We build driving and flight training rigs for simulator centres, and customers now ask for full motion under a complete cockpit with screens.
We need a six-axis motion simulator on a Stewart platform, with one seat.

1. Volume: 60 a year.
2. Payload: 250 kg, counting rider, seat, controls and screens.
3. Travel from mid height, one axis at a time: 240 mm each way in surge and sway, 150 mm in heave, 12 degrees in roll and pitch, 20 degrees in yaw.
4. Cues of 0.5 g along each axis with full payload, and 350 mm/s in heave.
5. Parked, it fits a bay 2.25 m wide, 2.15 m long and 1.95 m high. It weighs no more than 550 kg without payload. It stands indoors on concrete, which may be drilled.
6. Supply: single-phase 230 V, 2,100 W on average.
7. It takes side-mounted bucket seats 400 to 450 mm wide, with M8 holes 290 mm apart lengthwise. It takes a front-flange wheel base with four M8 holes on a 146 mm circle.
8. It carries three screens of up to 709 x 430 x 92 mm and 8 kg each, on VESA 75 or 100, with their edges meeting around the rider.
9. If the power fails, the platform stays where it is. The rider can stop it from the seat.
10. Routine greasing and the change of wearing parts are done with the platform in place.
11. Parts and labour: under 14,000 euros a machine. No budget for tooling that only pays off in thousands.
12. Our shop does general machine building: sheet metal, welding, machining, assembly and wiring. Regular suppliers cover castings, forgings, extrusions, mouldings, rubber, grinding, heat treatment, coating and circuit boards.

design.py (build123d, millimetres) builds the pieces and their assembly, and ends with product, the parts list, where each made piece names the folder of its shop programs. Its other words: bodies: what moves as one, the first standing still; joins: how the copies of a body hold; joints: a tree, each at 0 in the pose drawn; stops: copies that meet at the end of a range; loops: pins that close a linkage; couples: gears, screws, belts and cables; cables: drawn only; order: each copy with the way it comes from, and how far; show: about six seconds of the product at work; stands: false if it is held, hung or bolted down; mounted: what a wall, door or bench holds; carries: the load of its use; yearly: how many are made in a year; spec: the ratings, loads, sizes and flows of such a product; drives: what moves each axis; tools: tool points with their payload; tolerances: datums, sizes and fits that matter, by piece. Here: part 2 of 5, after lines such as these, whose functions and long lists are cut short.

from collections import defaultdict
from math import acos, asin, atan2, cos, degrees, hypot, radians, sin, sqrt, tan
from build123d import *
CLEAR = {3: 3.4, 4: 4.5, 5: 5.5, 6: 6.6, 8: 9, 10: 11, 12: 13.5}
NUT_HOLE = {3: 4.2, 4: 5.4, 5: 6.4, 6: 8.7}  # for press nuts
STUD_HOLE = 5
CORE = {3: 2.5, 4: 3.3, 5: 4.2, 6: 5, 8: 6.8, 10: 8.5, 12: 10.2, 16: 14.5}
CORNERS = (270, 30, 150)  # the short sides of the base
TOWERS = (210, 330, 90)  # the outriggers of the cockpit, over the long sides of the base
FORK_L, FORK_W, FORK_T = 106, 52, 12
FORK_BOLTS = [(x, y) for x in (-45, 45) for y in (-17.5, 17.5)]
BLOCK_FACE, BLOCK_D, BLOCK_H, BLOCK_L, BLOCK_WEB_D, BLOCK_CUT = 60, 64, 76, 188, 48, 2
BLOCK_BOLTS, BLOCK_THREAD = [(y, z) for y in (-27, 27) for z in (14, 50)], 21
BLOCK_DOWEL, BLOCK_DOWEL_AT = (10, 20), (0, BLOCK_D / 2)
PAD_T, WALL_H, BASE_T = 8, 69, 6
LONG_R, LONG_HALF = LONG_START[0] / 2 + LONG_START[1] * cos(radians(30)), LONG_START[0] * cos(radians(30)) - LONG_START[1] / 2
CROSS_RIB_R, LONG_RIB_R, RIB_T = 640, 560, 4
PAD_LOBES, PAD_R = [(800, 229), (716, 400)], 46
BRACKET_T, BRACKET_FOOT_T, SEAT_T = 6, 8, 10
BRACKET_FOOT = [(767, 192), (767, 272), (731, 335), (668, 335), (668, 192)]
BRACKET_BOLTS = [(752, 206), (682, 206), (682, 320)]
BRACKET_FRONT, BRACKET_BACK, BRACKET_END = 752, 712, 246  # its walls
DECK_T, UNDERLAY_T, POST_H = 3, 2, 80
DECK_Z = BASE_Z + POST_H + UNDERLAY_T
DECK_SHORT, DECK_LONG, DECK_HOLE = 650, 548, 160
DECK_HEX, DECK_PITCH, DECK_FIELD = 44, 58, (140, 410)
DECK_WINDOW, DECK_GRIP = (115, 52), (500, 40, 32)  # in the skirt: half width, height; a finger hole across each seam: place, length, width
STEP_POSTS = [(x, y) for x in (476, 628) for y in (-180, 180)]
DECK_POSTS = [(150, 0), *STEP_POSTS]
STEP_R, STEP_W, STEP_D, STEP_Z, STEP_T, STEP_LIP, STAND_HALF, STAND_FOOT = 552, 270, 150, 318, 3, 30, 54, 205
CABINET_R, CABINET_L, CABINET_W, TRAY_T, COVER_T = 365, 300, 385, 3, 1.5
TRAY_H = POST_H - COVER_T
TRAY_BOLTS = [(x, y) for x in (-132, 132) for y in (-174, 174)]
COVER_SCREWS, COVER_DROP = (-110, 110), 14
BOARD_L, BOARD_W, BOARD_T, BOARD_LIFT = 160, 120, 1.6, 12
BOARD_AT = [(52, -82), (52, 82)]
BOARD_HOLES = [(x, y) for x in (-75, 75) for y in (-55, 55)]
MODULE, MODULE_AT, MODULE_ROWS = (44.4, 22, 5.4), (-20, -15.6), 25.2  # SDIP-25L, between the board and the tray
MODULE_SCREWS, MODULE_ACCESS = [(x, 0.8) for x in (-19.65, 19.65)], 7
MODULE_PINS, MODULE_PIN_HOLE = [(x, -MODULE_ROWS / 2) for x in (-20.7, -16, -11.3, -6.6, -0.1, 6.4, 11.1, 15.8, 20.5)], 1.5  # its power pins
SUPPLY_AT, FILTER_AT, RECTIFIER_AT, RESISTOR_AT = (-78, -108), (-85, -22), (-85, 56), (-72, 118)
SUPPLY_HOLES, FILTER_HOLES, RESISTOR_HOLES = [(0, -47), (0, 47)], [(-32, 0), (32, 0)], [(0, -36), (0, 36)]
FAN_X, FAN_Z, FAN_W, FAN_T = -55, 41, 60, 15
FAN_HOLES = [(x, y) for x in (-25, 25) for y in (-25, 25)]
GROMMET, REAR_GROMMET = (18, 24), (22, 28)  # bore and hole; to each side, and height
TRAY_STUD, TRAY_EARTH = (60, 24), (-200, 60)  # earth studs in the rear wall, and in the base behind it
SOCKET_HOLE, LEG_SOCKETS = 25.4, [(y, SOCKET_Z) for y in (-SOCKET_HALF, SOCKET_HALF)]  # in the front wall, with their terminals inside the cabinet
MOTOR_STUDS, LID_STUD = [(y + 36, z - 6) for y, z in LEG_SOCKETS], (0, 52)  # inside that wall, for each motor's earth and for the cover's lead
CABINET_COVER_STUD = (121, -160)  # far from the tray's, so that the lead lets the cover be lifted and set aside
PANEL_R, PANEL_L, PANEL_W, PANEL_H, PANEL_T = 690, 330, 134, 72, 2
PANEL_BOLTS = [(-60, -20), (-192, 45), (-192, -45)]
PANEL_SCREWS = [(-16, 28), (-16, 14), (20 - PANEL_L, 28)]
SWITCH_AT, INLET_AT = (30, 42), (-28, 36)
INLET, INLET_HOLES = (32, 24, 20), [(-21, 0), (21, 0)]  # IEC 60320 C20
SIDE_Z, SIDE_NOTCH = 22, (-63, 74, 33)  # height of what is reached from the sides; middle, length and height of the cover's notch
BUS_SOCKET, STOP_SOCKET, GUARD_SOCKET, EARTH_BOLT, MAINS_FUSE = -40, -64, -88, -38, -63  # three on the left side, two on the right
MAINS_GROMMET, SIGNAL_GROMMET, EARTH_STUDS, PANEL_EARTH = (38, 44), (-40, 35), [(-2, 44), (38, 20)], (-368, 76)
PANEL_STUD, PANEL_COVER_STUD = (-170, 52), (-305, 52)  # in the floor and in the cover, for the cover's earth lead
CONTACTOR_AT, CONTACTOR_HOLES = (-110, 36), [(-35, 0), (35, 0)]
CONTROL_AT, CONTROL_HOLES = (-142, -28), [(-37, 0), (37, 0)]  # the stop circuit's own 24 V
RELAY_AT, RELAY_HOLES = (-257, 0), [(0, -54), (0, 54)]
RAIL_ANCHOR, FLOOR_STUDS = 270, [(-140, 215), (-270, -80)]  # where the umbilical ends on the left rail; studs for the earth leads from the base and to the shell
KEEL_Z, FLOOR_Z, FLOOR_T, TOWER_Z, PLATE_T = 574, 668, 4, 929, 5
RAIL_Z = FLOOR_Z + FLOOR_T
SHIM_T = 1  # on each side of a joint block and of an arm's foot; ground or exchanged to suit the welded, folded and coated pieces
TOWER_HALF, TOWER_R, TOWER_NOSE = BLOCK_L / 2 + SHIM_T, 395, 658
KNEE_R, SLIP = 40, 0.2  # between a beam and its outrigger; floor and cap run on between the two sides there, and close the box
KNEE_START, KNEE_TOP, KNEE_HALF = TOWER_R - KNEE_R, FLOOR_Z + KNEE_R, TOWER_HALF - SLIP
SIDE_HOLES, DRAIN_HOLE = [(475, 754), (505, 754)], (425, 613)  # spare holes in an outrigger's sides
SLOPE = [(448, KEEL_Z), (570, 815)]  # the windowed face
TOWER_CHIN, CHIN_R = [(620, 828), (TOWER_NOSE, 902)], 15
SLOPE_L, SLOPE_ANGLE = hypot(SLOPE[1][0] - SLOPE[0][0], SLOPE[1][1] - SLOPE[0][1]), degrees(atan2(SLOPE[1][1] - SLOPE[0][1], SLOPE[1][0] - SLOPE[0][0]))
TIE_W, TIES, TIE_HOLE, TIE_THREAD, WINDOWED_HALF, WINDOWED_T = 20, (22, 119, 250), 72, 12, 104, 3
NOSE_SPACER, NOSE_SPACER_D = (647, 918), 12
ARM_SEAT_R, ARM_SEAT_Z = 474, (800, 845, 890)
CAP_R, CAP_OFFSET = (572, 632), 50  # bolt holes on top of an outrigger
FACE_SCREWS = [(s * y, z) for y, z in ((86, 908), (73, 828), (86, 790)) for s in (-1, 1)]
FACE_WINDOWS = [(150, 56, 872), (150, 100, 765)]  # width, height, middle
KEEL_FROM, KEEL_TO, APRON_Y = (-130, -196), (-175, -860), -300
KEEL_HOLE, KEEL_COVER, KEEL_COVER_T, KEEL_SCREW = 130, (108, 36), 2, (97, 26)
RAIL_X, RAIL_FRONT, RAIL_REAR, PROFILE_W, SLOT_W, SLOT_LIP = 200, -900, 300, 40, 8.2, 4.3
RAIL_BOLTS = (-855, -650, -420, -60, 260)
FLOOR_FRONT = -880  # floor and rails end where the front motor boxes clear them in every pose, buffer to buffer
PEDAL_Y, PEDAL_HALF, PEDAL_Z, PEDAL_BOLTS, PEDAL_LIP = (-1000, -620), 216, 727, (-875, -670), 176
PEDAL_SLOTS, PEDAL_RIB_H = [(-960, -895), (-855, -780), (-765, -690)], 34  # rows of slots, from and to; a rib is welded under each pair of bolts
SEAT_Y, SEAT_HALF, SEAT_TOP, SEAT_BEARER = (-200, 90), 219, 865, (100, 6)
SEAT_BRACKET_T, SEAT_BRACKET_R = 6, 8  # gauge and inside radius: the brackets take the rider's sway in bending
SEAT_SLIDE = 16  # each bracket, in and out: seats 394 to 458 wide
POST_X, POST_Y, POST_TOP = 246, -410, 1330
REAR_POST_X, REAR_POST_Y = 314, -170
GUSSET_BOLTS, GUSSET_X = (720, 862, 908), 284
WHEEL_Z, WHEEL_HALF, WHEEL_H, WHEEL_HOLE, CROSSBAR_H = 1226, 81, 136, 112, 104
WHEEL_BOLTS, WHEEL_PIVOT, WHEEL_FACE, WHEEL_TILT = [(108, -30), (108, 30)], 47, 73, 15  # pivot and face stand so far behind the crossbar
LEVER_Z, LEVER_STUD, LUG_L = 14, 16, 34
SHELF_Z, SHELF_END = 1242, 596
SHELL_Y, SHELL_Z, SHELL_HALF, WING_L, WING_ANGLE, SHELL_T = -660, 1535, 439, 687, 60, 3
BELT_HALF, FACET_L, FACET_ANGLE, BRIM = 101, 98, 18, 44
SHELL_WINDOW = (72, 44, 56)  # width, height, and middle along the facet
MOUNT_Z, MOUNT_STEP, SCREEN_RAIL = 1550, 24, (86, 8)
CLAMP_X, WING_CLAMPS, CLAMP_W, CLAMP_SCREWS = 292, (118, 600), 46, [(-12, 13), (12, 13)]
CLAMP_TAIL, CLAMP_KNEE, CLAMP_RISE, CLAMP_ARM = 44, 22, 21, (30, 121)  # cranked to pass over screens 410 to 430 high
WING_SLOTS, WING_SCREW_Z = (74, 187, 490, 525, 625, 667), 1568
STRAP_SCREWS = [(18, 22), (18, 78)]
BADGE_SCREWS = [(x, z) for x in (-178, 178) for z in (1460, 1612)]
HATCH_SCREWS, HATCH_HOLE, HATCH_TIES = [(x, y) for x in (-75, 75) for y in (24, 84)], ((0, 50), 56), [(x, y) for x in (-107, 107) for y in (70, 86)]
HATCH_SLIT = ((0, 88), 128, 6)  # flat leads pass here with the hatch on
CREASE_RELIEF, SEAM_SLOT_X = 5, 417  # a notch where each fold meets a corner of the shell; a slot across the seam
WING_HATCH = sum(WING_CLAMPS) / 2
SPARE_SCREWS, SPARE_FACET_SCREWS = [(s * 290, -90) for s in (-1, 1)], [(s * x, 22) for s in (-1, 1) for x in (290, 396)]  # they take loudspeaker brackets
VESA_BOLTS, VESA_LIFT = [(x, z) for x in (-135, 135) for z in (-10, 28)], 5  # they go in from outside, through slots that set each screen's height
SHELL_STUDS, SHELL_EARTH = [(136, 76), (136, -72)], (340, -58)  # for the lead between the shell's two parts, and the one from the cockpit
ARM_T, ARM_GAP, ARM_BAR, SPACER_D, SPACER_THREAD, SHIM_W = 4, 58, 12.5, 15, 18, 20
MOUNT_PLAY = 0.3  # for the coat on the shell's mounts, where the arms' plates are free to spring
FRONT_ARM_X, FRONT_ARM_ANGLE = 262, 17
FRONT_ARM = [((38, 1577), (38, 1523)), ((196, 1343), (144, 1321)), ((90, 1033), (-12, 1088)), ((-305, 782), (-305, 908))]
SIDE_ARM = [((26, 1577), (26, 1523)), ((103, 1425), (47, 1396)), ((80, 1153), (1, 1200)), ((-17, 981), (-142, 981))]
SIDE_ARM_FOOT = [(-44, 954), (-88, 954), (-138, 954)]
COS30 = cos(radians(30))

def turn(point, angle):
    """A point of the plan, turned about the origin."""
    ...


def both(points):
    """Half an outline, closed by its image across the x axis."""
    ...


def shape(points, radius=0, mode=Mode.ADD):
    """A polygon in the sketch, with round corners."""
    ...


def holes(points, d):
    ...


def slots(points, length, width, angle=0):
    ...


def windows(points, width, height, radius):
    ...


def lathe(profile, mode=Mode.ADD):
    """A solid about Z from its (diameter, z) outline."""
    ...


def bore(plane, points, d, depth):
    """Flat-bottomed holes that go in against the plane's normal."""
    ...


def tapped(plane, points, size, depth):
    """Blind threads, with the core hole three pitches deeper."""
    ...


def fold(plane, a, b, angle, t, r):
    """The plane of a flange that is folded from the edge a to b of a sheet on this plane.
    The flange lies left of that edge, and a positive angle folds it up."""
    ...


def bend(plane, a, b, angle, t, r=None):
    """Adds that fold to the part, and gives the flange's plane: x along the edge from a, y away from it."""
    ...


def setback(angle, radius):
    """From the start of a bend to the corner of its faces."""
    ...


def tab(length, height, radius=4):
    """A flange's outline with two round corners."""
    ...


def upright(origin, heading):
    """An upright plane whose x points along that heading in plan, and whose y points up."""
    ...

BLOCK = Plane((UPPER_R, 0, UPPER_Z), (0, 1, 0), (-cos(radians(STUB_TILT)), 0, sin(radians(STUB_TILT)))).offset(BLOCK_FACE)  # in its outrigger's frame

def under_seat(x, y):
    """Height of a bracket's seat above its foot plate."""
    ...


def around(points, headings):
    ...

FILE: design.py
def make_side_wall():
    half = LONG_HALF - setback(30, BASE_T)
    with BuildPart() as part:
        with BuildSketch():
            shape([(-half, 0), (-245, 0), (-222, 22), (222, 22), (245, 0), (half, 0), (half, WALL_H), (-half, WALL_H)])
        extrude(amount=BASE_T)
    return part.part


CROSS_RIB_HALF = (LONG_R - BASE_T - (CROSS_RIB_R + RIB_T) / 2) / COS30
LONG_RIB_HALF = (CROSS_RIB_R - (LONG_RIB_R + RIB_T) / 2) / COS30


def make_cross_rib():
    with BuildPart() as part:
        with BuildSketch():
            Rectangle(2 * CROSS_RIB_HALF, WALL_H, align=(Align.CENTER, Align.MIN))
            slots([(x, WALL_H / 2) for x in (-130, 0, 130)], 90, 30)
        extrude(amount=RIB_T)
    return part.part


def make_long_rib():
    with BuildPart() as part:
        with BuildSketch():
            shape([(-LONG_RIB_HALF, 0), (-245, 0), (-222, 22), (222, 22), (245, 0), (LONG_RIB_HALF, 0), (LONG_RIB_HALF, WALL_H), (-LONG_RIB_HALF, WALL_H)])
        extrude(amount=RIB_T)
    return part.part


def make_anchor_pad():
    (x1, y1), (x2, y2) = PAD_LOBES
    tip = [(x2 + dx, y2 + dy) for dx, dy in around([(PAD_R, -PAD_R), (PAD_R, PAD_R)], [60])]
    with BuildPart() as part:
        with BuildSketch():
            shape([(715, y1 - PAD_R), (x1 + PAD_R, y1 - PAD_R), (x1 + PAD_R, y1 + PAD_R), (752, 300), *tip, (630, 390), (630, 330)], 30)
            holes(PAD_LOBES, CLEAR[12])
        extrude(amount=PAD_T)
    return part.part


def make_bracket_foot():
    with BuildPart() as part:
        with BuildSketch():
            shape(BRACKET_FOOT, 6)
            holes(BRACKET_BOLTS, CLEAR[10])
        extrude(amount=BRACKET_FOOT_T)
    return part.part


def make_bracket_seat():
    with BuildPart() as part:
        with BuildSketch():
            RectangleRounded(FORK_L + 6, FORK_W + 14, 6)
            holes(FORK_BOLTS, 8)
        extrude(amount=SEAT_T)
    return part.part


def make_bracket_front():
    """The low wall under the seat; it runs on as a gusset toward the middle of the corner."""
    x, low, high = BRACKET_FRONT + BRACKET_T, 286, BRACKET_END - 14
    with BuildPart() as part:
        with BuildSketch():
            shape([(low, 0), (low, under_seat(x, low)), (high, under_seat(x, high)), (high - 16, 8), (high - 16, 0)])
        extrude(amount=BRACKET_T)
    return part.part


def make_bracket_back():
    x, low, high = BRACKET_BACK, 328, BRACKET_END - 14
    with BuildPart() as part:
        with BuildSketch():
            shape([(low, 0), (low, under_seat(x, low)), (high, under_seat(x, high)), (BRACKET_FOOT[0][1] + 2, 24), (BRACKET_FOOT[0][1] + 2, 0)])
        extrude(amount=BRACKET_T)
    return part.part


def make_bracket_end():
    y = BRACKET_END + BRACKET_T
    with BuildPart() as part:
        with BuildSketch():
            shape([(BRACKET_BACK, 0), (BRACKET_FRONT, 0), (BRACKET_FRONT, under_seat(BRACKET_FRONT, y)), (BRACKET_BACK, under_seat(BRACKET_BACK, y))])
        extrude(amount=BRACKET_T)
    return part.part


def deck_third(short, edge, seam=0.5):
    """The middle, the end of a seam and a corner of a third of the deck."""
    return (seam / COS30, 0), turn((edge, -seam), 60), (short, (edge - short / 2) / COS30)


def deck_grips():
    for heading in (-60, 60):
        with Locations(Rot(0, 0, heading)):
            windows([(DECK_GRIP[0], 0)], *DECK_GRIP[1:], 6)


def make_deck():
    """A third of the deck, with half of two skirts."""
    root, end, corner = deck_third(DECK_SHORT, DECK_LONG - 2 * DECK_T)
    length, drop = hypot(corner[0] - end[0], corner[1] - end[1]), POST_H + UNDERLAY_T - DECK_T
    cells = [(DECK_PITCH * (i + j % 2 / 2), 70 + DECK_PITCH * COS30 * j) for i in range(8) for j in range(7)]
    cells = [p for p in cells if DECK_FIELD[0] < hypot(*p) < DECK_FIELD[1] and turn(p, -60)[1] < -36]
    with BuildPart() as part:
        with BuildSketch():
            shape([root, *both([end, corner])])
            holes([(0, 0)], DECK_HOLE)
            holes(DECK_POSTS, CLEAR[6])
            deck_grips()
            with Locations(*both(cells)):
                RegularPolygon(DECK_HEX / 2, 6, major_radius=False, rotation=30, mode=Mode.SUBTRACT)
        extrude(amount=DECK_T)
        for a, b, window in ((end, corner, 0), ((corner[0], -corner[1]), (end[0], -end[1]), length)):
            with BuildSketch(bend(Plane.XY, a, b, -90, DECK_T)):
                Rectangle(length, drop, align=Align.MIN)
                windows([(window, drop)], 2 * DECK_WINDOW[0], 2 * DECK_WINDOW[1], 6)
            extrude(amount=DECK_T)
    return part.part


def make_deck_underlay():
    """In thirds like the deck, so that it comes out between the legs."""
    root, end, corner = deck_third(DECK_SHORT - 6, DECK_LONG - 10)
    with BuildPart() as part:
        with BuildSketch():
            shape([root, *both([end, corner])])
            holes([(0, 0)], DECK_HOLE - 24)
            holes(DECK_POSTS, CLEAR[6])
            deck_grips()
        extrude(amount=UNDERLAY_T)
    return part.part


def make_step_stand():
    """x across the step, y up from the deck; the foot is folded toward +z."""
    top, low = STEP_Z - STEP_T - DECK_Z - DECK_T, 2 * STEP_T
    neck = STEP_W / 2 - 12
    with BuildPart() as part:
        with BuildSketch():
            with BuildLine():
                Polyline((-neck, top - 34), (-neck, top), (neck, top), (neck, top - 34))
                RadiusArc((neck, top - 34), (STAND_FOOT, low + 14), -150)
                Polyline((STAND_FOOT, low + 14), (STAND_FOOT, low), (-STAND_FOOT, low), (-STAND_FOOT, low + 14))
                RadiusArc((-STAND_FOOT, low + 14), (-neck, top - 34), -150)
            make_face()
            windows([(0, 68)], 170, 70, 16)
        extrude(amount=STEP_T)
        with BuildSketch(bend(Plane.XY, (STAND_FOOT, low), (-STAND_FOOT, low), 90, STEP_T)):
            tab(2 * STAND_FOOT, 27)
            holes([(STAND_FOOT + y, STEP_POSTS[2][0] - STEP_R - STAND_HALF - 2 * STEP_T) for _, y in STEP_POSTS[2:]], CLEAR[6])
        extrude(amount=STEP_T)
    return part.part


def make_step_tread():
    half = STEP_W / 2 - 2 * STEP_T
    with BuildPart() as part:
        with BuildSketch():
            Rectangle(STEP_D, 2 * half)
            slots([(x, y) for x in (-30, 0, 30) for y in (-72, 0, 72)], 54, 10, 90)
        extrude(amount=STEP_T)
        for s in (-1, 1):
            with BuildSketch(bend(Plane.XY, (-s * STEP_D / 2, s * half), (s * STEP_D / 2, s * half), -90, STEP_T)):
                tab(STEP_D, STEP_LIP - 2 * STEP_T)
            extrude(amount=STEP_T)
    return part.part


# ---------------------------------------------------------------- cabinets and input panel

def shifted(at, points):
    return [(at[0] + x, at[1] + y) for x, y in points]


def board_place(at):
    """A drive board in its cabinet, with its motor plugs toward the front wall."""
    return Pos(*at, BOARD_LIFT) * Rot(0, 0, 90)


TRAY_NUTS = shifted(SUPPLY_AT, SUPPLY_HOLES) + shifted(FILTER_AT, FILTER_HOLES) + shifted(RESISTOR_AT, RESISTOR_HOLES) + [RECTIFIER_AT]
MODULE_NUTS = [p for at in BOARD_AT for p in shifted(at, around(shifted(MODULE_AT, MODULE_SCREWS), [90]))]
PANEL_NUTS = shifted(CONTACTOR_AT, CONTACTOR_HOLES) + shifted(CONTROL_AT, CONTROL_HOLES) + shifted(RELAY_AT, RELAY_HOLES)


def make_cabinet_tray():
    x, y, rise = CABINET_L / 2 - 2 * TRAY_T, CABINET_W / 2 - 2 * TRAY_T, TRAY_H - 2 * TRAY_T
    with BuildPart() as part:
        with BuildSketch():
            Rectangle(2 * x, 2 * y)
            holes(TRAY_BOLTS, CLEAR[6])
            holes([p for at in BOARD_AT for p in shifted(at, around(BOARD_HOLES, [90]))] + MODULE_NUTS, NUT_HOLE[3])
            holes(TRAY_NUTS, NUT_HOLE[4])
        extrude(amount=TRAY_T)
        for s, ports, d, studs in ((1, LEG_SOCKETS, SOCKET_HOLE, [*MOTOR_STUDS, LID_STUD]), (-1, mirrored([REAR_GROMMET]), GROMMET[1], [TRAY_STUD])):
            with BuildSketch(bend(Plane.XY, (s * x, s * (y - 3)), (s * x, -s * (y - 3)), 90, TRAY_T)):
                Rectangle(2 * y - 6, rise, align=Align.MIN)
                for points, size in ((ports, d), (studs, STUD_HOLE)):
                    holes([(y - 3 - s * across, z - 2 * TRAY_T) for across, z in points], size)
            extrude(amount=TRAY_T)
        for s in (1, -1):
            with BuildSketch(bend(Plane.XY, (-s * (x - 3), s * y), (s * (x - 3), s * y), 90, TRAY_T)):
                Rectangle(2 * x - 6, rise - 2, align=Align.MIN)
                holes([(x - 3 + k, TRAY_H - COVER_DROP - 2 * TRAY_T) for k in COVER_SCREWS], NUT_HOLE[4])
                fan = (x - 3 + s * FAN_X, FAN_Z - 2 * TRAY_T)
                if s > 0:
                    slots(shifted(fan, [(k * 9, 0) for k in range(-2, 3)]), 40, 5, 90)
                    holes(shifted(fan, FAN_HOLES), CLEAR[4])
                else:
                    slots([(x - 3 - 12 * k, 30) for k in range(9)], 36, 5, 90)
            extrude(amount=TRAY_T)
    return part.part


def make_cabinet_cover():
    half = CABINET_W / 2 - COVER_T
    with BuildPart() as part:
        with BuildSketch():
            Rectangle(CABINET_L, 2 * half)
            holes([CABINET_COVER_STUD], STUD_HOLE)
        extrude(amount=COVER_T)
        for s in (-1, 1):
            with BuildSketch(bend(Plane.XY, (-s * CABINET_L / 2, s * half), (s * CABINET_L / 2, s * half), -90, COVER_T)):
                tab(CABINET_L, COVER_DROP + 6)
                holes([(CABINET_L / 2 + k, COVER_DROP - COVER_T) for k in COVER_SCREWS], CLEAR[4])
                windows([(CABINET_L / 2 + s * FAN_X, COVER_DROP + 6)], FAN_W + 8, 2 * COVER_DROP, 3)
            extrude(amount=COVER_T)
    return part.part


def make_drive_board():
    with BuildPart() as part:
        with BuildSketch():
            Rectangle(BOARD_L, BOARD_W)
            holes(BOARD_HOLES, 3.2)
            holes(shifted(MODULE_AT, MODULE_SCREWS), MODULE_ACCESS)
            holes(shifted(MODULE_AT, MODULE_PINS), MODULE_PIN_HOLE)
        extrude(amount=BOARD_T)
    return part.part


def make_panel_tray():
    """Floor, front, back and two low sides of the input panel; x = 0 is its face."""
    t = PANEL_T
    half, rise = PANEL_W / 2 - t - 0.5, PANEL_H - 3 * t
    with BuildPart() as part:
        with BuildSketch():
            shape(both([(-PANEL_L + 2 * t, half - 2 * t + 0.5), (-2 * t, half - 2 * t + 0.5)]))
            holes(PANEL_BOLTS, CLEAR[5])
            holes(PANEL_NUTS, NUT_HOLE[4])
            holes([PANEL_STUD], STUD_HOLE)
        extrude(amount=t)
        edge = half - 2 * t - 1.5
        with BuildSketch(bend(Plane.XY, (-2 * t, edge), (-2 * t, -edge), 90, t)):
            Rectangle(2 * edge, rise, align=Align.MIN)
            holes([(edge - SWITCH_AT[0], SWITCH_AT[1] - 2 * t)], 22.4)
            inlet = (edge - INLET_AT[0], INLET_AT[1] - 2 * t)
            windows([inlet], INLET[0] + 0.6, INLET[1] + 0.6, 3)
            holes(shifted(inlet, INLET_HOLES), NUT_HOLE[3])
        extrude(amount=t)
        with BuildSketch(bend(Plane.XY, (2 * t - PANEL_L, -edge), (2 * t - PANEL_L, edge), 90, t)):
            Rectangle(2 * edge, rise, align=Align.MIN)
            holes(shifted((edge, -2 * t), [MAINS_GROMMET, SIGNAL_GROMMET]), GROMMET[1])
            holes(shifted((edge, -2 * t), EARTH_STUDS), STUD_HOLE)
        extrude(amount=t)
        for s in (-1, 1):
            ends = [(2 * t + 2 - PANEL_L, s * (edge + 2)), (-2 * t - 2, s * (edge + 2))][::s]
            with BuildSketch(bend(Plane.XY, *ends, 90, t)):
                tab(PANEL_L - 4 * t - 4, 34)
                holes([(abs(x - ends[0][0]), z - 2 * t) for x, z in PANEL_SCREWS], NUT_HOLE[4])
                for x in (EARTH_BOLT, MAINS_FUSE) if s > 0 else (BUS_SOCKET, STOP_SOCKET, GUARD_SOCKET):
                    holes([(abs(x - ends[0][0]), SIDE_Z - 2 * t)], STUD_HOLE if x == EARTH_BOLT else 12.4)
            extrude(amount=t)
    return part.part


def make_panel_cover():
    t = PANEL_T
    half = PANEL_W / 2 - 2 * t
    with BuildPart() as part:
        with BuildSketch():
            with Locations((-PANEL_L / 2, 0)):
                Rectangle(PANEL_L, 2 * half)
            holes([PANEL_COVER_STUD], STUD_HOLE)
        extrude(amount=t)
        for s in (-1, 1):
            with BuildSketch(bend(Plane.XY, *[(-PANEL_L, s * half), (0, s * half)][::s], -90, t)):
                tab(PANEL_L, PANEL_H - 2 * t - 2)
                holes([(PANEL_L / 2 + s * (x + PANEL_L / 2), PANEL_H - 2 * t - z) for x, z in PANEL_SCREWS], CLEAR[4])
                windows([(PANEL_L / 2 + s * (SIDE_NOTCH[0] + PANEL_L / 2), PANEL_H - 2 * t)], SIDE_NOTCH[1], 2 * SIDE_NOTCH[2], 6)
            extrude(amount=t)
    return part.part


# ---------------------------------------------------------------- cockpit

TOWER_OUT = TOWER_HALF + PLATE_T
TOWER_FLANK = upright((*turn((0, TOWER_OUT), TOWERS[0]), 0), TOWERS[0] + 180)  # outer face of the left outrigger's front flank
SLOPE_FACE = Plane((SLOPE[0][0], 0, SLOPE[0][1]), (0, 1, 0), (sin(radians(SLOPE_ANGLE)), 0, -cos(radians(SLOPE_ANGLE))))  # y runs up the slope
TIE_PLACES = [SLOPE_FACE.location * Pos(0, s, -TIE_W / 2) for s in TIES]
TIE_BOLTS = [(at.position.X, at.position.Z) for at in TIE_PLACES]
*BLOCK_HOLES, DOWEL_HOLE = [((p := BLOCK.from_local_coords((0, y, z))).X, p.Z) for y, z in (*BLOCK_BOLTS, BLOCK_DOWEL_AT)]


def make_tower_side():
    """One flank of a beam and of the outrigger at its end."""
    root = TOWER_OUT * tan(radians(30))
    with BuildPart() as part:
        with BuildSketch() as plan:
            shape([(root, KEEL_Z), *SLOPE, *TOWER_CHIN, (TOWER_NOSE, TOWER_Z), (TOWER_R + 6, TOWER_Z), (TOWER_R, TOWER_Z - 6),
                   (TOWER_R, FLOOR_Z), (root, FLOOR_Z)])
            fillet([v for v in plan.vertices() if (v.X, v.Y) == (TOWER_R, FLOOR_Z)], KNEE_R)
            fillet([v for v in plan.vertices() if (v.X, v.Y) == SLOPE[1]], CHIN_R)
            fillet([v for v in plan.vertices() if v.X > 600 and v.Y < TOWER_Z - 1], 10)
            windows([(x, (KEEL_Z + FLOOR_Z) / 2) for x in (112, 180)], 44, 42, 10)
            holes(BLOCK_HOLES, CLEAR[10])
            holes([DOWEL_HOLE], BLOCK_DOWEL[0])
            holes(TIE_BOLTS, CLEAR[8])
            holes([NOSE_SPACER, DRAIN_HOLE], CLEAR[6])
            holes([(ARM_SEAT_R, z) for z in ARM_SEAT_Z] + SIDE_HOLES, CLEAR[8])
        extrude(amount=PLATE_T)
    return part.part


def make_tower_shim():
    """It is pushed in beside the joint block, the ties and the nose spacer"""
    low, back, high = [((p := SLOPE_FACE.from_local_coords((0, s, z))).X, p.Z) for s, z in ((TIES[0] - TIE_W / 2, -1), (TIES[0] - TIE_W / 2, -TIE_W), (SLOPE_L, -TIE_W))]
    with BuildPart() as part:
        with BuildSketch():
            shape([low, *shifted((-1, 1), [SLOPE[1], *TOWER_CHIN]), (TOWER_NOSE - 1, TOWER_Z - 4), (590, TOWER_Z - 4), high, back], 3)
            holes([*BLOCK_HOLES, DOWEL_HOLE], CLEAR[10])
            holes(TIE_BOLTS, CLEAR[8])
            holes([NOSE_SPACER], CLEAR[6])
        extrude(amount=SHIM_T)
    return part.part


def face_windows():
    for width, height, z in FACE_WINDOWS:
        with Locations((0, z)):
            shape(both([(-width / 2, height / 2 - 16), (16 - width / 2, height / 2), (width / 2 - 16, height / 2), (width / 2, height / 2 - 16)]), 8, Mode.SUBTRACT)
    slots([(0, 821 + 8)], 18, 8)


def make_tower_cap():
    """Top and inner face of an outrigger, in its frame. The face runs down past the floor to the keel plate, as a bulkhead in the beam."""
    top, half = Plane.XY.offset(TOWER_Z), TOWER_OUT + 4
    start = TOWER_R + PLATE_T
    with BuildPart() as part:
        with BuildSketch(top):
            shape(both([(start, half), (600, half), (TOWER_NOSE + 2, half - 6)]))
            holes([(x, y) for x in CAP_R for y in (-CAP_OFFSET, 0, CAP_OFFSET)], CLEAR[8])
            windows([(480, 0)], 90, 120, 20)
        extrude(amount=PLATE_T)
        face = bend(top, (start, -half), (start, half), -90, PLATE_T)
        with BuildSketch(upright((TOWER_R, 0, 0), 270)):
            shape(mirrored([(KNEE_HALF, KEEL_Z), (KNEE_HALF, KNEE_TOP), (half, KNEE_TOP), (half, face.origin.Z)]))
            face_windows()
            holes(FACE_SCREWS, NUT_HOLE[6])
        extrude(amount=PLATE_T)
    return part.part


def make_tower_face():
    """The plate on the rear outrigger that takes a belt tensioner."""
    with BuildPart() as part:
        with BuildSketch():
            shape([(-124, FLOOR_Z + 26), (124, FLOOR_Z + 26), (103, TOWER_Z - 8), (-103, TOWER_Z - 8)], 8)
            face_windows()
            holes(FACE_SCREWS, CLEAR[6])
        extrude(amount=WINDOWED_T)
    return part.part


def make_windowed_plate():
    with BuildPart() as part:
        with BuildSketch():
            shape(mirrored([(WINDOWED_HALF, 2), (WINDOWED_HALF, SLOPE_L - CHIN_R / 2)]), 6)
            for low, high in zip(TIES, TIES[1:]):
                with Locations((0, (low + high) / 2)):
                    rise = (high - low) / 2 - 13
                    shape(both([(-82, rise - 18), (-60, rise), (60, rise), (82, rise - 18)]), 8, Mode.SUBTRACT)
            holes([(x, y) for x in (-TIE_HOLE, TIE_HOLE) for y in TIES], CLEAR[6])
        extrude(amount=WINDOWED_T)
    return part.part


def make_tower_tie():
    with BuildPart() as part:
        Box(BLOCK_L, TIE_W, TIE_W)
        for end in (Plane.YZ, -Plane.YZ):
            tapped(end.offset(BLOCK_L / 2), [(0, 0)], 8, TIE_THREAD)
        bore(Plane.XY.offset(TIE_W / 2), [(-TIE_HOLE, 0), (TIE_HOLE, 0)], 6, TIE_W)
    return part.part


def spacer_profile(d, length):
    return [(0, 0), (d - 1, 0), (d, 0.5), (d, length - 0.5), (d - 1, length), (0, length)]


def spacer(d, length):
    with BuildPart() as part:
        lathe(spacer_profile(d, length))
        for end in (Plane.XY.offset(length), -Plane.XY):
            tapped(end, [(0, 0)], 6, SPACER_THREAD)
    return part.part


def make_arm_spacer():
    return spacer(SPACER_D, ARM_GAP)


def make_nose_spacer():
    return spacer(NOSE_SPACER_D, BLOCK_L)


def mirrored(points):
    """Half an outline, closed by its image across the y axis."""
    return [*points, *[(-x, y) for x, y in reversed(points) if x]]


KEEL_SCREWS = around(both([KEEL_SCREW]), CORNERS)


def make_keel_plate():
    half, tip = TOWER_OUT + 7, SLOPE[0][0] - 2
    with BuildPart() as part:
        with BuildSketch():
            shape(mirrored([turn((tip, half), 210), turn((tip, -half), 210), turn((half * tan(radians(30)), -half), 210), turn((tip, half), 90)]), 6)
            for heading in TOWERS:
                with Locations(Rot(0, 0, heading)):
                    windows([(243, 0)], 244, 140, 30)
            holes([(0, 0)], KEEL_HOLE)
            holes(KEEL_SCREWS, 5)
            shape(mirrored([(-90, -205), (-100, -275)]), 15, Mode.SUBTRACT)
        extrude(amount=FLOOR_T)
    return part.part


def make_keel_cover():
    with BuildPart() as part:
        with BuildSketch():
            shape(around(both([KEEL_COVER])[::-1], sorted(CORNERS)), 10)
            holes(KEEL_SCREWS, CLEAR[5])
        extrude(amount=KEEL_COVER_T)
    return part.part


POST_FRONT = POST_Y - PROFILE_W
POST_FEET = [(POST_X, POST_Y - PROFILE_W / 2), (POST_X, POST_Y + PROFILE_W / 2), (REAR_POST_X, REAR_POST_Y)]

def make_floor_plate():
    edge = RAIL_X + PROFILE_W / 2
    tongue = both([(KNEE_START, -TOWER_OUT - 8), (KNEE_START, -KNEE_HALF), (TOWER_R - PLATE_T, -KNEE_HALF)])
    with BuildPart() as part:
        with BuildSketch():
            shape(mirrored([(edge, FLOOR_FRONT), (edge, -520), (GUSSET_X + 6, POST_FRONT - 16), (GUSSET_X + 6, -300), *around(tongue, TOWERS[1:2]),
                            (edge + 10, 0), (edge + 10, RAIL_REAR), *around(tongue[:3], TOWERS[2:])]), 2)
            windows([(0, -725)], 280, 230, 30)
            windows([(0, -455)], 240, 230, 30)
            windows([(0, 200)], 140, 260, 30)
            holes([(0, -30)], 130)
            holes(mirrored([(RAIL_X, y) for y in RAIL_BOLTS] + POST_FEET), CLEAR[8])
            holes(FLOOR_STUDS, STUD_HOLE)
        extrude(amount=FLOOR_T)
    return part.part


KEEL_L = hypot(KEEL_TO[0] - KEEL_FROM[0], KEEL_TO[1] - KEEL_FROM[1])
KEEL_HEADING = degrees(atan2(KEEL_TO[1] - KEEL_FROM[1], KEEL_TO[0] - KEEL_FROM[0]))
KEEL = upright((*KEEL_FROM, 0), KEEL_HEADING)
KEEL_ROOT = KEEL.to_local_coords(TOWER_FLANK.intersect(Axis(KEEL.offset(PLATE_T).origin, KEEL.x_dir))).X


def make_keel():
    """The brace under the pedal box. Its root is welded to the beam's flank, and to the keel plate."""
    with BuildPart() as part:
        with BuildSketch():
            shape([(KEEL_ROOT, KEEL_Z), (130, KEEL_Z), (KEEL_L, FLOOR_Z - 14), (KEEL_L, FLOOR_Z), (KEEL_ROOT, FLOOR_Z)])
            shape([(160, KEEL_Z + 24), (440, FLOOR_Z - 30), (440, FLOOR_Z - 16), (160, FLOOR_Z - 16)], 5, Mode.SUBTRACT)
        extrude(amount=PLATE_T)
    return part.part


APRON_HALF = (KEEL_FROM[1] - APRON_Y - PLATE_T) / tan(radians(KEEL_HEADING)) - KEEL_FROM[0]


def make_apron():
    with BuildPart() as part:
        with BuildSketch():
            shape(mirrored([(APRON_HALF, KEEL_Z), (APRON_HALF, FLOOR_Z)]))
            for x in (-73, -25, 25, 73):
                shape([(x - 9, 602), (x + 9, 602), (x + 4, 631), (x - 4, 631)], 3, Mode.SUBTRACT)
            windows([(0, 645)], 24, 14, 4)
            slots([(0, 629)], 14, 6)
            windows([(x, 646) for x in (-75, -55, 55, 75)], 9, 12, 3)
        extrude(amount=PLATE_T)
    return part.part


def make_post_gusset():
    inner = POST_X - PROFILE_W / 2
    with BuildPart() as part:
        with BuildSketch():
            shape([(inner, RAIL_Z), (GUSSET_X, RAIL_Z), (GUSSET_X, TOWER_Z - 10), (GUSSET_X - 16, TOWER_Z + 6), (inner, TOWER_Z + 6)])
            holes([(POST_X, z) for z in GUSSET_BOLTS[:-1]], CLEAR[8])
            slots([(POST_X, GUSSET_BOLTS[-1] - 4)], CLEAR[8] + 10, CLEAR[8], 90)
        extrude(amount=PLATE_T)
    return part.part


def profile_section(cells):
    """Outline and core holes of a 40 series profile with 8 mm slots, one or two cells long."""
    half, mouth, lip = PROFILE_W / 2, SLOT_W / 2, PROFILE_W / 2 - SLOT_LIP
    slot = [(half, -mouth), (lip, -mouth), (lip, -10), (13, -10), (7.8, -4.8), (7.8, 4.8), (13, 10), (lip, 10), (lip, mouth), (half, mouth)]
    corner = [(half, half - 2), (half - 2, half)]
    middles = [(0, PROFILE_W * (k - (cells - 1) / 2)) for k in range(cells)]
    outline = []
    for angle, row in ((0, middles), (90, middles[-1:]), (180, middles[::-1]), (270, middles[:1])):
        outline += [p for at in row for p in shifted(at, around(slot, [angle]))] + shifted(row[-1], around(corner, [angle]))
    voids = [[(-16, -6), (-6, -11), (6, -11), (16, -6), (16, 6), (6, 11), (-6, 11), (-16, 6)]] if cells > 1 else []
    return outline, voids, middles


def profile(length, cells=1, ends=(), across=()):
    outline, voids, middles = profile_section(cells)
    with BuildPart() as part:
        with BuildSketch():
            shape(outline)
            for void in voids:
                shape(void, mode=Mode.SUBTRACT)
            holes(middles, CORE[8])
        extrude(amount=length)
        for end in ends:
            bore(Plane.XY.offset(length) if end else -Plane.XY, middles, 8, 22)
        if across:
            bore(Plane.YZ.offset(PROFILE_W / 2), [(0, z) for z in across], SLOT_W, PROFILE_W)
    return part.part


def make_floor_rail():
    return profile(RAIL_REAR - RAIL_FRONT, ends=[0])


def make_wheel_post():
    return profile(POST_TOP - RAIL_Z, 2, ends=[0])


def make_rear_post():
    return profile(POST_TOP - RAIL_Z, ends=[0], across=[SHELF_Z - RAIL_Z])


def make_side_shelf():
    return profile(SHELF_END - REAR_POST_X - PROFILE_W / 2, ends=[0])


def make_front_plate():
    edge = RAIL_X + PROFILE_W / 2
    with BuildPart() as part:
        with BuildSketch():
            shape(mirrored([(edge, -2), (edge, PROFILE_W + 2), (edge - 40, PROFILE_W + 2), (edge - 48, 20)]), 3)
            holes(mirrored([(RAIL_X, PROFILE_W / 2)]), CLEAR[8])
        extrude(amount=PLATE_T)
    return part.part


def make_pedal_plate():
    front, back = PEDAL_Y
    with BuildPart() as part:
        with BuildSketch():
            shape(mirrored([(PEDAL_HALF, front), (PEDAL_HALF, back)]), 10)
            holes(mirrored([(RAIL_X, y) for y in PEDAL_BOLTS]), CLEAR[8])
            for start, end in PEDAL_SLOTS:
                slots([(x, (start + end) / 2) for x in range(-150, 151, 50)], end - start, CLEAR[6], 90)
        extrude(amount=PLATE_T)
        for y, s in ((front, -1), (back, 1)):
            with BuildSketch(bend(Plane.XY, (-s * PEDAL_LIP, y), (s * PEDAL_LIP, y), -90, PLATE_T)):
                tab(2 * PEDAL_LIP, 13)
            extrude(amount=PLATE_T)
    return part.part


def make_pedal_rib():
    """It spans between the rails; y = 0 lies under the pedal plate."""
    with BuildPart() as part:
        with BuildSketch():
            shape(mirrored([(PEDAL_LIP, 0), (PEDAL_LIP, -12), (PEDAL_LIP - 36, -PEDAL_RIB_H)]))
        extrude(amount=PLATE_T)
    return part.part


SEAT_BOLT_X, BEARER_BOLT = 168, 34
BEARER_NUTS = mirrored([(SEAT_BOLT_X, -20), (48, 36)])  # for the seat's brackets, and for the eyes of a harness


def make_seat_bearer():
    with BuildPart() as part:
        with BuildSketch():
            RectangleRounded(2 * SEAT_HALF + 2, SEAT_BEARER[0], 8)
            holes(mirrored([(RAIL_X, BEARER_BOLT)]), CLEAR[8])
            holes(BEARER_NUTS, CLEAR[8])
            windows([(0, 0)], 300, 44, 20)
        extrude(amount=SEAT_BEARER[1])
    return part.part


def make_seat_bracket():
    """A side mount for a bucket seat; x along the cockpit from its middle, y up, the foot folded toward +z."""
    half, top, low = (SEAT_Y[1] - SEAT_Y[0]) / 2 + 26, SEAT_TOP - RAIL_Z - PROFILE_W - SEAT_BEARER[1], SEAT_BRACKET_T + SEAT_BRACKET_R
    with BuildPart() as part:
        with BuildSketch() as plan:
            shape(mirrored([(half, low), (half, top), (half - 52, top), (half - 100, 56)]))
            fillet([v for v in plan.vertices() if v.Y > low + 1], 10)
            holes(mirrored([(half - 26, z) for z in range(45, 130, 20)]), CLEAR[8])
        extrude(amount=SEAT_BRACKET_T)
        with BuildSketch(bend(Plane.XY, (half, low), (-half, low), 90, SEAT_BRACKET_T, SEAT_BRACKET_R)):
            tab(2 * half, 53 + SEAT_SLIDE)
            slots([(x, SEAT_HALF - SEAT_BOLT_X - low) for x in (26, 2 * half - 26)], 2 * SEAT_SLIDE + CLEAR[8], CLEAR[8], 90)
        extrude(amount=SEAT_BRACKET_T)
    return part.part


CROSSBAR_Y = POST_Y + PROFILE_W


def make_crossbar():
    """Half of the wheel's crossbar. It slides on the wheel post and the rear post, and a lever clamps it to each. y is height from the wheel's axis."""
    half, corner = CROSSBAR_H / 2, REAR_POST_X - PROFILE_W / 2 - 2 * PLATE_T
    reach = REAR_POST_Y - CROSSBAR_Y - 2 * PLATE_T
    with BuildPart() as part:
        with BuildSketch():
            shape(both([(WHEEL_HALF + 7, half), (corner, half)]))
            slots(WHEEL_BOLTS, CLEAR[8] + 3, CLEAR[8])
            holes(both([(160, 26), (124, 0)]), 8.5)
        extrude(amount=PLATE_T)
        with BuildSketch(bend(Plane.XY, (corner, half), (corner, -half), 90, PLATE_T)):
            tab(CROSSBAR_H, reach + PROFILE_W / 2, 8)
            slots([(half, reach)], CLEAR[8] + 3, CLEAR[8], 90)
            windows([(half, reach / 2 - 4)], 56, 110, 16)
        extrude(amount=PLATE_T)
    return part.part


def make_crossbar_lug():
    """It lies on the wheel post's inner face; y runs forward from the crossbar."""
    with BuildPart() as part:
        with BuildSketch():
            tab(CROSSBAR_H, LUG_L, 8)
            holes([(CROSSBAR_H / 2 + LEVER_Z, PROFILE_W / 2)], CLEAR[8])
        extrude(amount=PLATE_T)
    return part.part


def make_wheel_cheek():
    """The wheel plate tilts on a screw in either of its arcs."""
    half, root = CROSSBAR_H / 2, WHEEL_HALF + 2 * PLATE_T
    out, step = WHEEL_PIVOT - 3 * PLATE_T, WHEEL_BOLTS[1][1]
    with BuildPart() as part:
        with BuildSketch():
            shape(both([(root, half), (WHEEL_BOLTS[0][0] + 11, half)]))
            holes(WHEEL_BOLTS, CLEAR[8])
        extrude(amount=PLATE_T)
        with BuildSketch(bend(Plane.XY, (root, -half), (root, half), 90, PLATE_T)):
            tab(CROSSBAR_H, out + 30, 8)
            for s in (-1, 1):
                swing = [shifted((half + s * step, out), [turn((-2 * s * step, 0), a)])[0] for a in (-WHEEL_TILT, 0, WHEEL_TILT)]
                SlotArc(Edge.make_three_point_arc(*swing), CLEAR[8], mode=Mode.SUBTRACT)
        extrude(amount=PLATE_T)
    return part.part


def make_wheel_plate():
    """It takes a front-mounted wheel base between its flanges."""
    half, out = WHEEL_HALF - 2 * PLATE_T, WHEEL_FACE - WHEEL_PIVOT - 2 * PLATE_T
    with BuildPart() as part:
        with BuildSketch():
            Rectangle(2 * half, WHEEL_H)
            holes([(0, 0)], WHEEL_HOLE)
            with PolarLocations(WHEEL_HOLE / 2 + 17, 4, 45):
                SlotOverall(20, CLEAR[8], mode=Mode.SUBTRACT)
        extrude(amount=PLATE_T)
        for s in (-1, 1):
            with BuildSketch(bend(Plane.XY, (s * half, s * WHEEL_H / 2), (s * half, -s * WHEEL_H / 2), 90, PLATE_T)):
                tab(WHEEL_H, out + 15, 8)
                holes([(WHEEL_H / 2 + y, out) for _, y in WHEEL_BOLTS], CLEAR[8])
            extrude(amount=PLATE_T)
    return part.part


def make_harness_bracket():
    """Two eyes for the shoulder belts, on the rear outrigger."""
    half, length = 33, 90
    with BuildPart() as part:
        with BuildSketch():
            Rectangle(length, 2 * half)
            holes([(x - sum(CAP_R) / 2, 0) for x in CAP_R], CLEAR[8])
        extrude(amount=STEP_T)
        for s in (-1, 1):
            with BuildSketch(bend(Plane.XY, (-s * length / 2, s * half), (s * length / 2, s * half), 90, STEP_T)):
                tab(length, 32, 12)
                slots([(length / 2, 17)], 56, 10)
            extrude(amount=STEP_T)
    return part.part


# ---------------------------------------------------------------- arms and screen shell

def skeleton(stations, more=()):
    """An arm's plate: two chords and their rungs."""
    outline = [outer for outer, _ in stations] + list(more) + [inner for _, inner in reversed(stations)]
    shape(outline)
    offset(amount=ARM_BAR)
    for (a, b), (c, d) in zip(stations, stations[1:]):
        bay = Face(Wire.make_polygon([(*p, 0) for p in (a, b, d, c)]).offset_2d(-ARM_BAR - 4, Kind.INTERSECTION).offset_2d(4))
        add(bay if bay.normal_at().Z > 0 else -bay, mode=Mode.SUBTRACT)
    holes([p for pair in stations for p in pair], CLEAR[6])


def make_front_arm():
    with BuildPart() as part:
        with BuildSketch():
            skeleton(FRONT_ARM)
        extrude(amount=ARM_T)
    return part.part


def make_side_arm():
    with BuildPart() as part:
        with BuildSketch():
            skeleton(SIDE_ARM, SIDE_ARM_FOOT[::2])
            holes(SIDE_ARM_FOOT, CLEAR[6])
        extrude(amount=ARM_T)
    return part.part


def clevis(width, height, skew, reach, ear_holes, size, web_holes, web_size):
    """A channel on z = 0 whose ears lean by skew toward +x. width is over the ears; their holes are (along the ears from the web's middle, y)."""
    lean = radians(skew)
    with BuildPart() as part:
        ends = [s * (width / 2 / cos(lean) - setback(90 - s * skew, 2 * ARM_T)) for s in (-1, 1)]
        with BuildSketch():
            shape(both([(ends[0], height / 2), (ends[1], height / 2)]))
            holes(web_holes, web_size)
        extrude(amount=ARM_T)
        for s, x in zip((-1, 1), ends):
            ear = bend(Plane.XY, (x, s * height / 2), (x, -s * height / 2), 90 - s * skew, ARM_T)
            start = ear.origin.dot(ear.y_dir)
            with BuildSketch(ear):
                tab(height, reach - start, 8)
                holes([(height / 2 - s * y, out - start) for out, y in ear_holes], size)
            extrude(amount=ARM_T)
    return part.part


MOUNT_BOLTS = [(x, y) for x in (-9, 9) for y in (-MOUNT_STEP, MOUNT_STEP)]
FRONT_MOUNT_BOLTS = shifted((-7, 0), MOUNT_BOLTS)  # clear of the leaning ear
ARM_RISE = (FRONT_ARM[0][0][1] - FRONT_ARM[0][1][1]) / 2
OVERLAY_T = 2
WING = upright((-SHELL_HALF, SHELL_Y, 0), -WING_ANGLE)  # outer face of the left wing; its x runs toward the corner
WING_R = WING.origin.dot(WING.z_dir)
WING_ARM = -WING.to_local_coords(Vector(*turn((WING_R, CAP_OFFSET), TOWERS[0]))).X  # from the corner
FRONT_ARM_MID = upright((-FRONT_ARM_X, SHELL_Y, 0), FRONT_ARM_ANGLE - 90)
SIDE_ARM_MID = upright((*turn((WING_R, CAP_OFFSET), TOWERS[0]), 0), TOWERS[0])
FOOT_SEAT = TOWER_FLANK.intersect(Axis(FRONT_ARM_MID.origin, FRONT_ARM_MID.x_dir))
ARM_FOOT_Z = (FRONT_ARM[-1][0][1] + FRONT_ARM[-1][1][1]) / 2


def make_front_arm_mount():
    out = FRONT_ARM[0][0][0]
    return clevis(ARM_GAP - MOUNT_PLAY, 80, -FRONT_ARM_ANGLE, out + 12, [(out, s * ARM_RISE) for s in (-1, 1)], NUT_HOLE[6], FRONT_MOUNT_BOLTS, CLEAR[6])


def make_side_arm_mount():
    out = SIDE_ARM[0][0][0] - OVERLAY_T
    return clevis(ARM_GAP - MOUNT_PLAY, 80, 0, out + 12, [(out, s * ARM_RISE) for s in (-1, 1)], NUT_HOLE[6], MOUNT_BOLTS, CLEAR[6])


def make_front_arm_foot():
    out = FRONT_ARM[-1][0][0] - FRONT_ARM_MID.to_local_coords(FOOT_SEAT).X
    across = -ARM_SEAT_R - TOWER_FLANK.to_local_coords(FOOT_SEAT).X
    return clevis(ARM_GAP + 4 * ARM_T + 2 * SHIM_T, 160, FRONT_ARM_ANGLE - 30, out + 13, [(out, z - ARM_FOOT_Z) for _, z in FRONT_ARM[-1]], CLEAR[6], [(across, z - ARM_FOOT_Z) for z in ARM_SEAT_Z], CLEAR[8])


SIDE_FOOT_R = WING_R + (SIDE_ARM_FOOT[0][0] + SIDE_ARM_FOOT[-1][0]) / 2


def make_side_arm_foot():
    out = SIDE_ARM_FOOT[0][1] - TOWER_Z - PLATE_T
    return clevis(ARM_GAP - 2 * SHIM_T, 120, 0, out + 12, [(out, WING_R + x - SIDE_FOOT_R) for x, _ in SIDE_ARM_FOOT], NUT_HOLE[6], [(0, x - SIDE_FOOT_R) for x in CAP_R], CLEAR[8])


def foot_shim(bolts):
    """It is pushed in between an arm's plate and the ear of its foot, on the arm's own plane"""
    (x0, y0), (x1, y1) = bolts[0], bolts[-1]
    with BuildPart() as part:
        with BuildSketch():
            with Locations(((x0 + x1) / 2, (y0 + y1) / 2)):
                RectangleRounded(abs(x1 - x0) + SHIM_W, abs(y1 - y0) + SHIM_W, 8)
            holes(bolts, CLEAR[6])
        extrude(amount=SHIM_T)
    return part.part


def make_front_foot_shim():
    return foot_shim(FRONT_ARM[-1])


def make_side_foot_shim():
    return foot_shim(SIDE_ARM_FOOT)


# The shell's sheets lie on planes whose z points inward, toward the rider, with z = 0 on their outer face.
FRONT_SKIN = upright((0, SHELL_Y, SHELL_Z), 180)
WING_SKIN = upright((-SHELL_HALF, SHELL_Y, SHELL_Z), 180 - WING_ANGLE)  # x runs from the corner to the left wing's tip
MITRE_GAP = SHELL_T * tan(radians(WING_ANGLE / 2)) + 0.3
CREASE = BELT_HALF - setback(FACET_ANGLE, 2 * SHELL_T)
MITRE = sin(radians(FACET_ANGLE)) * tan(radians(WING_ANGLE / 2))  # how much a facet shortens at a corner, for each mm of its height
BRIM_CUT = (BRIM + 2 * SHELL_T) * tan(radians(WING_ANGLE / 2))


def facet_planes(skin, way):
    """The facet and the brim above (way 1) or below (-1) a sheet of the shell, with x from the sheet's own origin."""
    facet = fold(skin, (0, way * CREASE), (way, way * CREASE), FACET_ANGLE, SHELL_T, SHELL_T)[0]
    return facet, fold(facet, (0, FACET_L), (1, FACET_L), 90 - FACET_ANGLE, SHELL_T, SHELL_T)[0]


def strap_holes(x, inward):
    """Holes in a facet for the strap at the corner at x."""
    return [(x + inward * (u + MITRE * v), v) for u, v in STRAP_SCREWS]


def shell_facet(skin, x0, x1, way, corners, lights, clamps, hatch, spares=()):
    """Adds a facet with its windows, and the brim that carries the screen clamps. A lower facet has a cable hatch."""
    facet, brim = facet_planes(skin, way)
    a, b = sorted((way * x0, way * x1))
    cut = MITRE * (FACET_L + 2 * SHELL_T) + 1
    w, h, middle = SHELL_WINDOW
    left, right = (CREASE_RELIEF * any(inward == way * s for _, inward in corners) for s in (1, -1))
    near, far, taper = a + cut + left, b - cut - right, MITRE * CREASE_RELIEF
    bend(skin, (way * (a + left), way * CREASE), (way * (b - right), way * CREASE), FACET_ANGLE, SHELL_T)
    with BuildSketch(facet) as sheet:
        shape([(a + left, 0), (b - right, 0), (b - taper, CREASE_RELIEF), (b - cut + taper, FACET_L - CREASE_RELIEF),
               (far, FACET_L), (near, FACET_L), (a + cut - taper, FACET_L - CREASE_RELIEF), (a + taper, CREASE_RELIEF)])
        with Locations(*[(way * x, middle) for x in lights]):
            shape(mirrored([(w / 2 - 12, -h / 2), (w / 2, 14 - h / 2), (w / 2, h / 2)]), 5, Mode.SUBTRACT)
        holes([(way * x, y) for at, inward in corners for x, y in strap_holes(at, inward)], CLEAR[5])
        if way < 0:
            holes([*shifted((-hatch, 0), HATCH_SCREWS), *spares], NUT_HOLE[5])
            holes(shifted((-hatch, 0), HATCH_HOLE[:1]), HATCH_HOLE[1])
            slots(shifted((-hatch, 0), HATCH_TIES), 14, 4)
            slots(shifted((-hatch, 0), HATCH_SLIT[:1]), *HATCH_SLIT[1:])
    extrude(sheet.sketch, amount=SHELL_T)
    bend(facet, (near, FACET_L), (far, FACET_L), 90 - FACET_ANGLE, SHELL_T)
    with BuildSketch(brim) as sheet:
        shape([(near, 0), (far, 0), (b - cut - BRIM_CUT, BRIM), (a + cut + BRIM_CUT, BRIM)])
        holes([p for x in clamps for p in shifted((way * x, 0), CLAMP_SCREWS)], NUT_HOLE[5])
    extrude(sheet.sketch, amount=SHELL_T)


FRONT_CORNERS = [(-SHELL_HALF, 1), (SHELL_HALF, -1)]
FRONT_MOUNT_HOLES = mirrored(shifted((FRONT_ARM_X, MOUNT_Z - SHELL_Z), FRONT_MOUNT_BOLTS))
WING_MOUNT_HOLES = shifted((WING_ARM, MOUNT_Z - SHELL_Z), MOUNT_BOLTS)
WING_BRACKET = WING_SLOTS[4] - VESA_BOLTS[-1][0]
WING_VESA_BOLTS = shifted((WING_BRACKET, 0), VESA_BOLTS)
WING_HOLES = [(x, WING_SCREW_Z - SHELL_Z) for x in WING_SLOTS if x != WING_SLOTS[4]]
SEAM = 3  # between the shell's upper frame and its lower part, above its middle


def lift_slots(points, width=CLEAR[6]):
    slots(points, 2 * VESA_LIFT + width, width, 90)


def shell_front(way):
    half = SHELL_HALF - MITRE_GAP
    with BuildPart() as part:
        with BuildSketch():
            shape(mirrored([(half, SEAM + 0.3 * way), (half, way * (CREASE - CREASE_RELIEF)), (half - CREASE_RELIEF, way * CREASE)]))
            slots(mirrored([(SEAM_SLOT_X, SEAM)]), 12, 4)
            holes([p for p in FRONT_MOUNT_HOLES if (p[1] - SEAM) * way > 0], CLEAR[6])
            holes([(x, z - SHELL_Z) for x, z in BADGE_SCREWS if (z - SHELL_Z) * way > 0], NUT_HOLE[5])
            holes([p for p in (*SHELL_STUDS, SHELL_EARTH) if p[1] * way > 0], STUD_HOLE)
            lift_slots([p for p in VESA_BOLTS if p[1] * way > 0])
            if way < 0:
                holes(SPARE_SCREWS, NUT_HOLE[5])
                windows(mirrored([(254, -55)]), 96, 52, 3)
                windows([(0, -40)], 96, 24, 3)
                slots(mirrored([(x, y) for x in (59, 160, 368) for y in (-72, -88)] + [(59, -49)]), 14, 4)  # for cable ties
                holes(mirrored([(86, -36), (156, -36)]), 9)
                holes(mirrored([(156, -8)]), 6)
        extrude(amount=SHELL_T)
        shell_facet(Plane.XY, -half, half, way, FRONT_CORNERS, (-322, 322), (-CLAMP_X, CLAMP_X), 0, SPARE_FACET_SCREWS)
    return part.part


def make_shell_top():
    return shell_front(1)


def make_shell_bottom():
    return shell_front(-1)


def make_shell_wing():
    with BuildPart() as part:
        with BuildSketch():
            shape(both([(MITRE_GAP, CREASE - CREASE_RELIEF), (MITRE_GAP + CREASE_RELIEF, CREASE), (WING_L, CREASE)]))
            holes(WING_MOUNT_HOLES + WING_HOLES, CLEAR[6])
            lift_slots(WING_VESA_BOLTS)
            windows([(WING_ARM, -62)], 96, 44, 3)
            slots([(x, y) for x in (36, 140) for y in (-72, -88)], 14, 4)
        extrude(amount=SHELL_T)
        for way in (1, -1):
            shell_facet(Plane.XY, MITRE_GAP, WING_L, way, [(0, 1)], WING_CLAMPS, WING_CLAMPS, WING_HATCH)
    return part.part


def make_shell_wing_right():
    with BuildPart() as part:
        add(mirror(make_shell_wing(), Plane.YZ, mode=Mode.PRIVATE))
    return part.part


def make_wing_overlay():
    """The slotted doubler on a wing, under its arm mount and the screws of its rail and screen bracket."""
    top, low = WING_SCREW_Z - SHELL_Z + 20, -36
    with BuildPart() as part:
        with BuildSketch():
            shape([(50, top), (WING_L - 4, top), (WING_L - 4, -70), (470, -70), (420, low), (240, low), (210, -70), (50, -70)], 8)
            slots([(x, WING_SCREW_Z - SHELL_Z - 34) for x in WING_SLOTS], 68 + CLEAR[6], CLEAR[6], 90)
            lift_slots(WING_VESA_BOLTS[:2])
            holes(WING_MOUNT_HOLES, CLEAR[6])
        extrude(amount=OVERLAY_T)
    return part.part


STRAP_ANGLE = degrees(2 * asin(cos(radians(FACET_ANGLE)) * sin(radians(WING_ANGLE / 2))))


def strap_place(x, way):
    """The strap inside the corner at x of the front sheet: z = 0 on the facet's inner face, y along the mitre, x toward the wing."""
    facet = facet_planes(FRONT_SKIN, way)[0].offset(SHELL_T)
    out = facet.x_dir * (way * x / abs(x))
    crease = Plane(FRONT_SKIN.from_local_coords((x, 0, 0)), z_dir=FRONT_SKIN.x_dir * (x / abs(x)) * COS30 + FRONT_SKIN.z_dir / 2)
    along = crease.z_dir.cross(facet.z_dir).normalized()
    across = along.cross(facet.z_dir)
    first, second = (facet.from_local_coords((way * u, v)) for u, v in strap_holes(x, -x / abs(x)))
    middle = crease.intersect(Axis((first + second) / 2, across))
    return Plane(middle, across if across.dot(out) > 0 else -across, facet.z_dir), facet


def make_corner_strap():
    place, facet = strap_place(SHELL_HALF, 1)
    points = [place.to_local_coords(facet.from_local_coords(p)) for p in strap_holes(SHELL_HALF, -1)]
    lead, half = setback(STRAP_ANGLE, 2 * SHELL_T), 42
    with BuildPart() as part:
        with BuildSketch():
            shape(both([(-32, half), (-lead, half)]))
            holes([(p.X, p.Y) for p in points], NUT_HOLE[5])
        extrude(amount=SHELL_T)
        with BuildSketch(bend(Plane.XY, (-lead, half), (-lead, -half), STRAP_ANGLE, SHELL_T)):
            Rectangle(2 * half, 32 - lead, align=Align.MIN)
            holes([(half - p.Y, -p.X - lead) for p in points], NUT_HOLE[5])
        extrude(amount=SHELL_T)
    return part.part


def make_screen_rail():
    """One bar behind all three screens; z = 0 lies on the inside of the front sheet."""
    height, t = SCREEN_RAIL
    lead = setback(WING_ANGLE, 3 * t)
    half = SHELL_HALF - setback(WING_ANGLE, SHELL_T) - lead
    start, rise = SHELL_HALF - half, MOUNT_Z - SHELL_Z
    with BuildPart() as part:
        with BuildSketch():
            Rectangle(2 * half, height)
            holes(shifted((0, -rise), FRONT_MOUNT_HOLES), 6)
            lift_slots(shifted((0, -rise), VESA_BOLTS), t)
        extrude(amount=t)
        for s in (-1, 1):
            with BuildSketch(bend(Plane.XY, (s * half, s * height / 2), (s * half, -s * height / 2), WING_ANGLE, t, 2 * t)):
                tab(height, WING_L - start - 4, 6)
                holes([(height / 2 - s * (y - rise), x - start) for x, y in WING_MOUNT_HOLES + WING_HOLES], 6)
                slots([(height / 2 - s * (y - rise), x - start) for x, y in WING_VESA_BOLTS], 2 * VESA_LIFT + t, t)
            extrude(amount=t)
    return part.part


# Three screens up to 709 x 430 x 92 stand on the brackets, their backs 84 from the shell's face and so in front of the brims, which reach to 80.
# Each is screwed to its bracket on the bench, set on the lower clamps, and bolted from outside
VESA_T, VESA_H, VESA_HALF, VESA_SLIDE = 3, 73, 113, 30


def make_screen_bracket():
    """A hat with the VESA 75 and 100 patterns, slotted sideways so that the screens' edges meet"""
    t, height = VESA_T, 124
    top = Plane.XY.offset(VESA_H - t)
    with BuildPart() as part:
        with BuildSketch(top):
            Rectangle(2 * (VESA_HALF - 2 * t), height)
            slots([(x * p / 2, y * p / 2) for p in (75, 100) for x in (-1, 1) for y in (-1, 1)], 2 * VESA_SLIDE + CLEAR[4], CLEAR[4])
            holes([(0, 0)], 50)
        extrude(amount=t)
        for s in (-1, 1):
            x = s * (VESA_HALF - 2 * t)
            web = bend(top, (x, s * height / 2), (x, -s * height / 2), -90, t)
            with BuildSketch(web):
                Rectangle(height, VESA_H - 4 * t, align=Align.MIN)
            extrude(amount=t)
            with BuildSketch(bend(web, (0, VESA_H - 4 * t), (height, VESA_H - 4 * t), 90, t)):
                tab(height, 30)
                holes([(height / 2 - s * y, VESA_BOLTS[-1][0] - VESA_HALF - t) for _, y in VESA_BOLTS[:2]], NUT_HOLE[6])
            extrude(amount=t)
    return part.part


CRANK_L = (CLAMP_RISE - 3 * SHELL_T * (1 - cos(radians(45)))) / sin(radians(45))
CLAMP_CRANK = fold(Plane.XY, (-CLAMP_W / 2, CLAMP_KNEE), (CLAMP_W / 2, CLAMP_KNEE), 45, SHELL_T, SHELL_T)[0]
CLAMP_REACH = fold(CLAMP_CRANK, (0, CRANK_L), (CLAMP_W, CRANK_L), -45, SHELL_T, SHELL_T)[0]
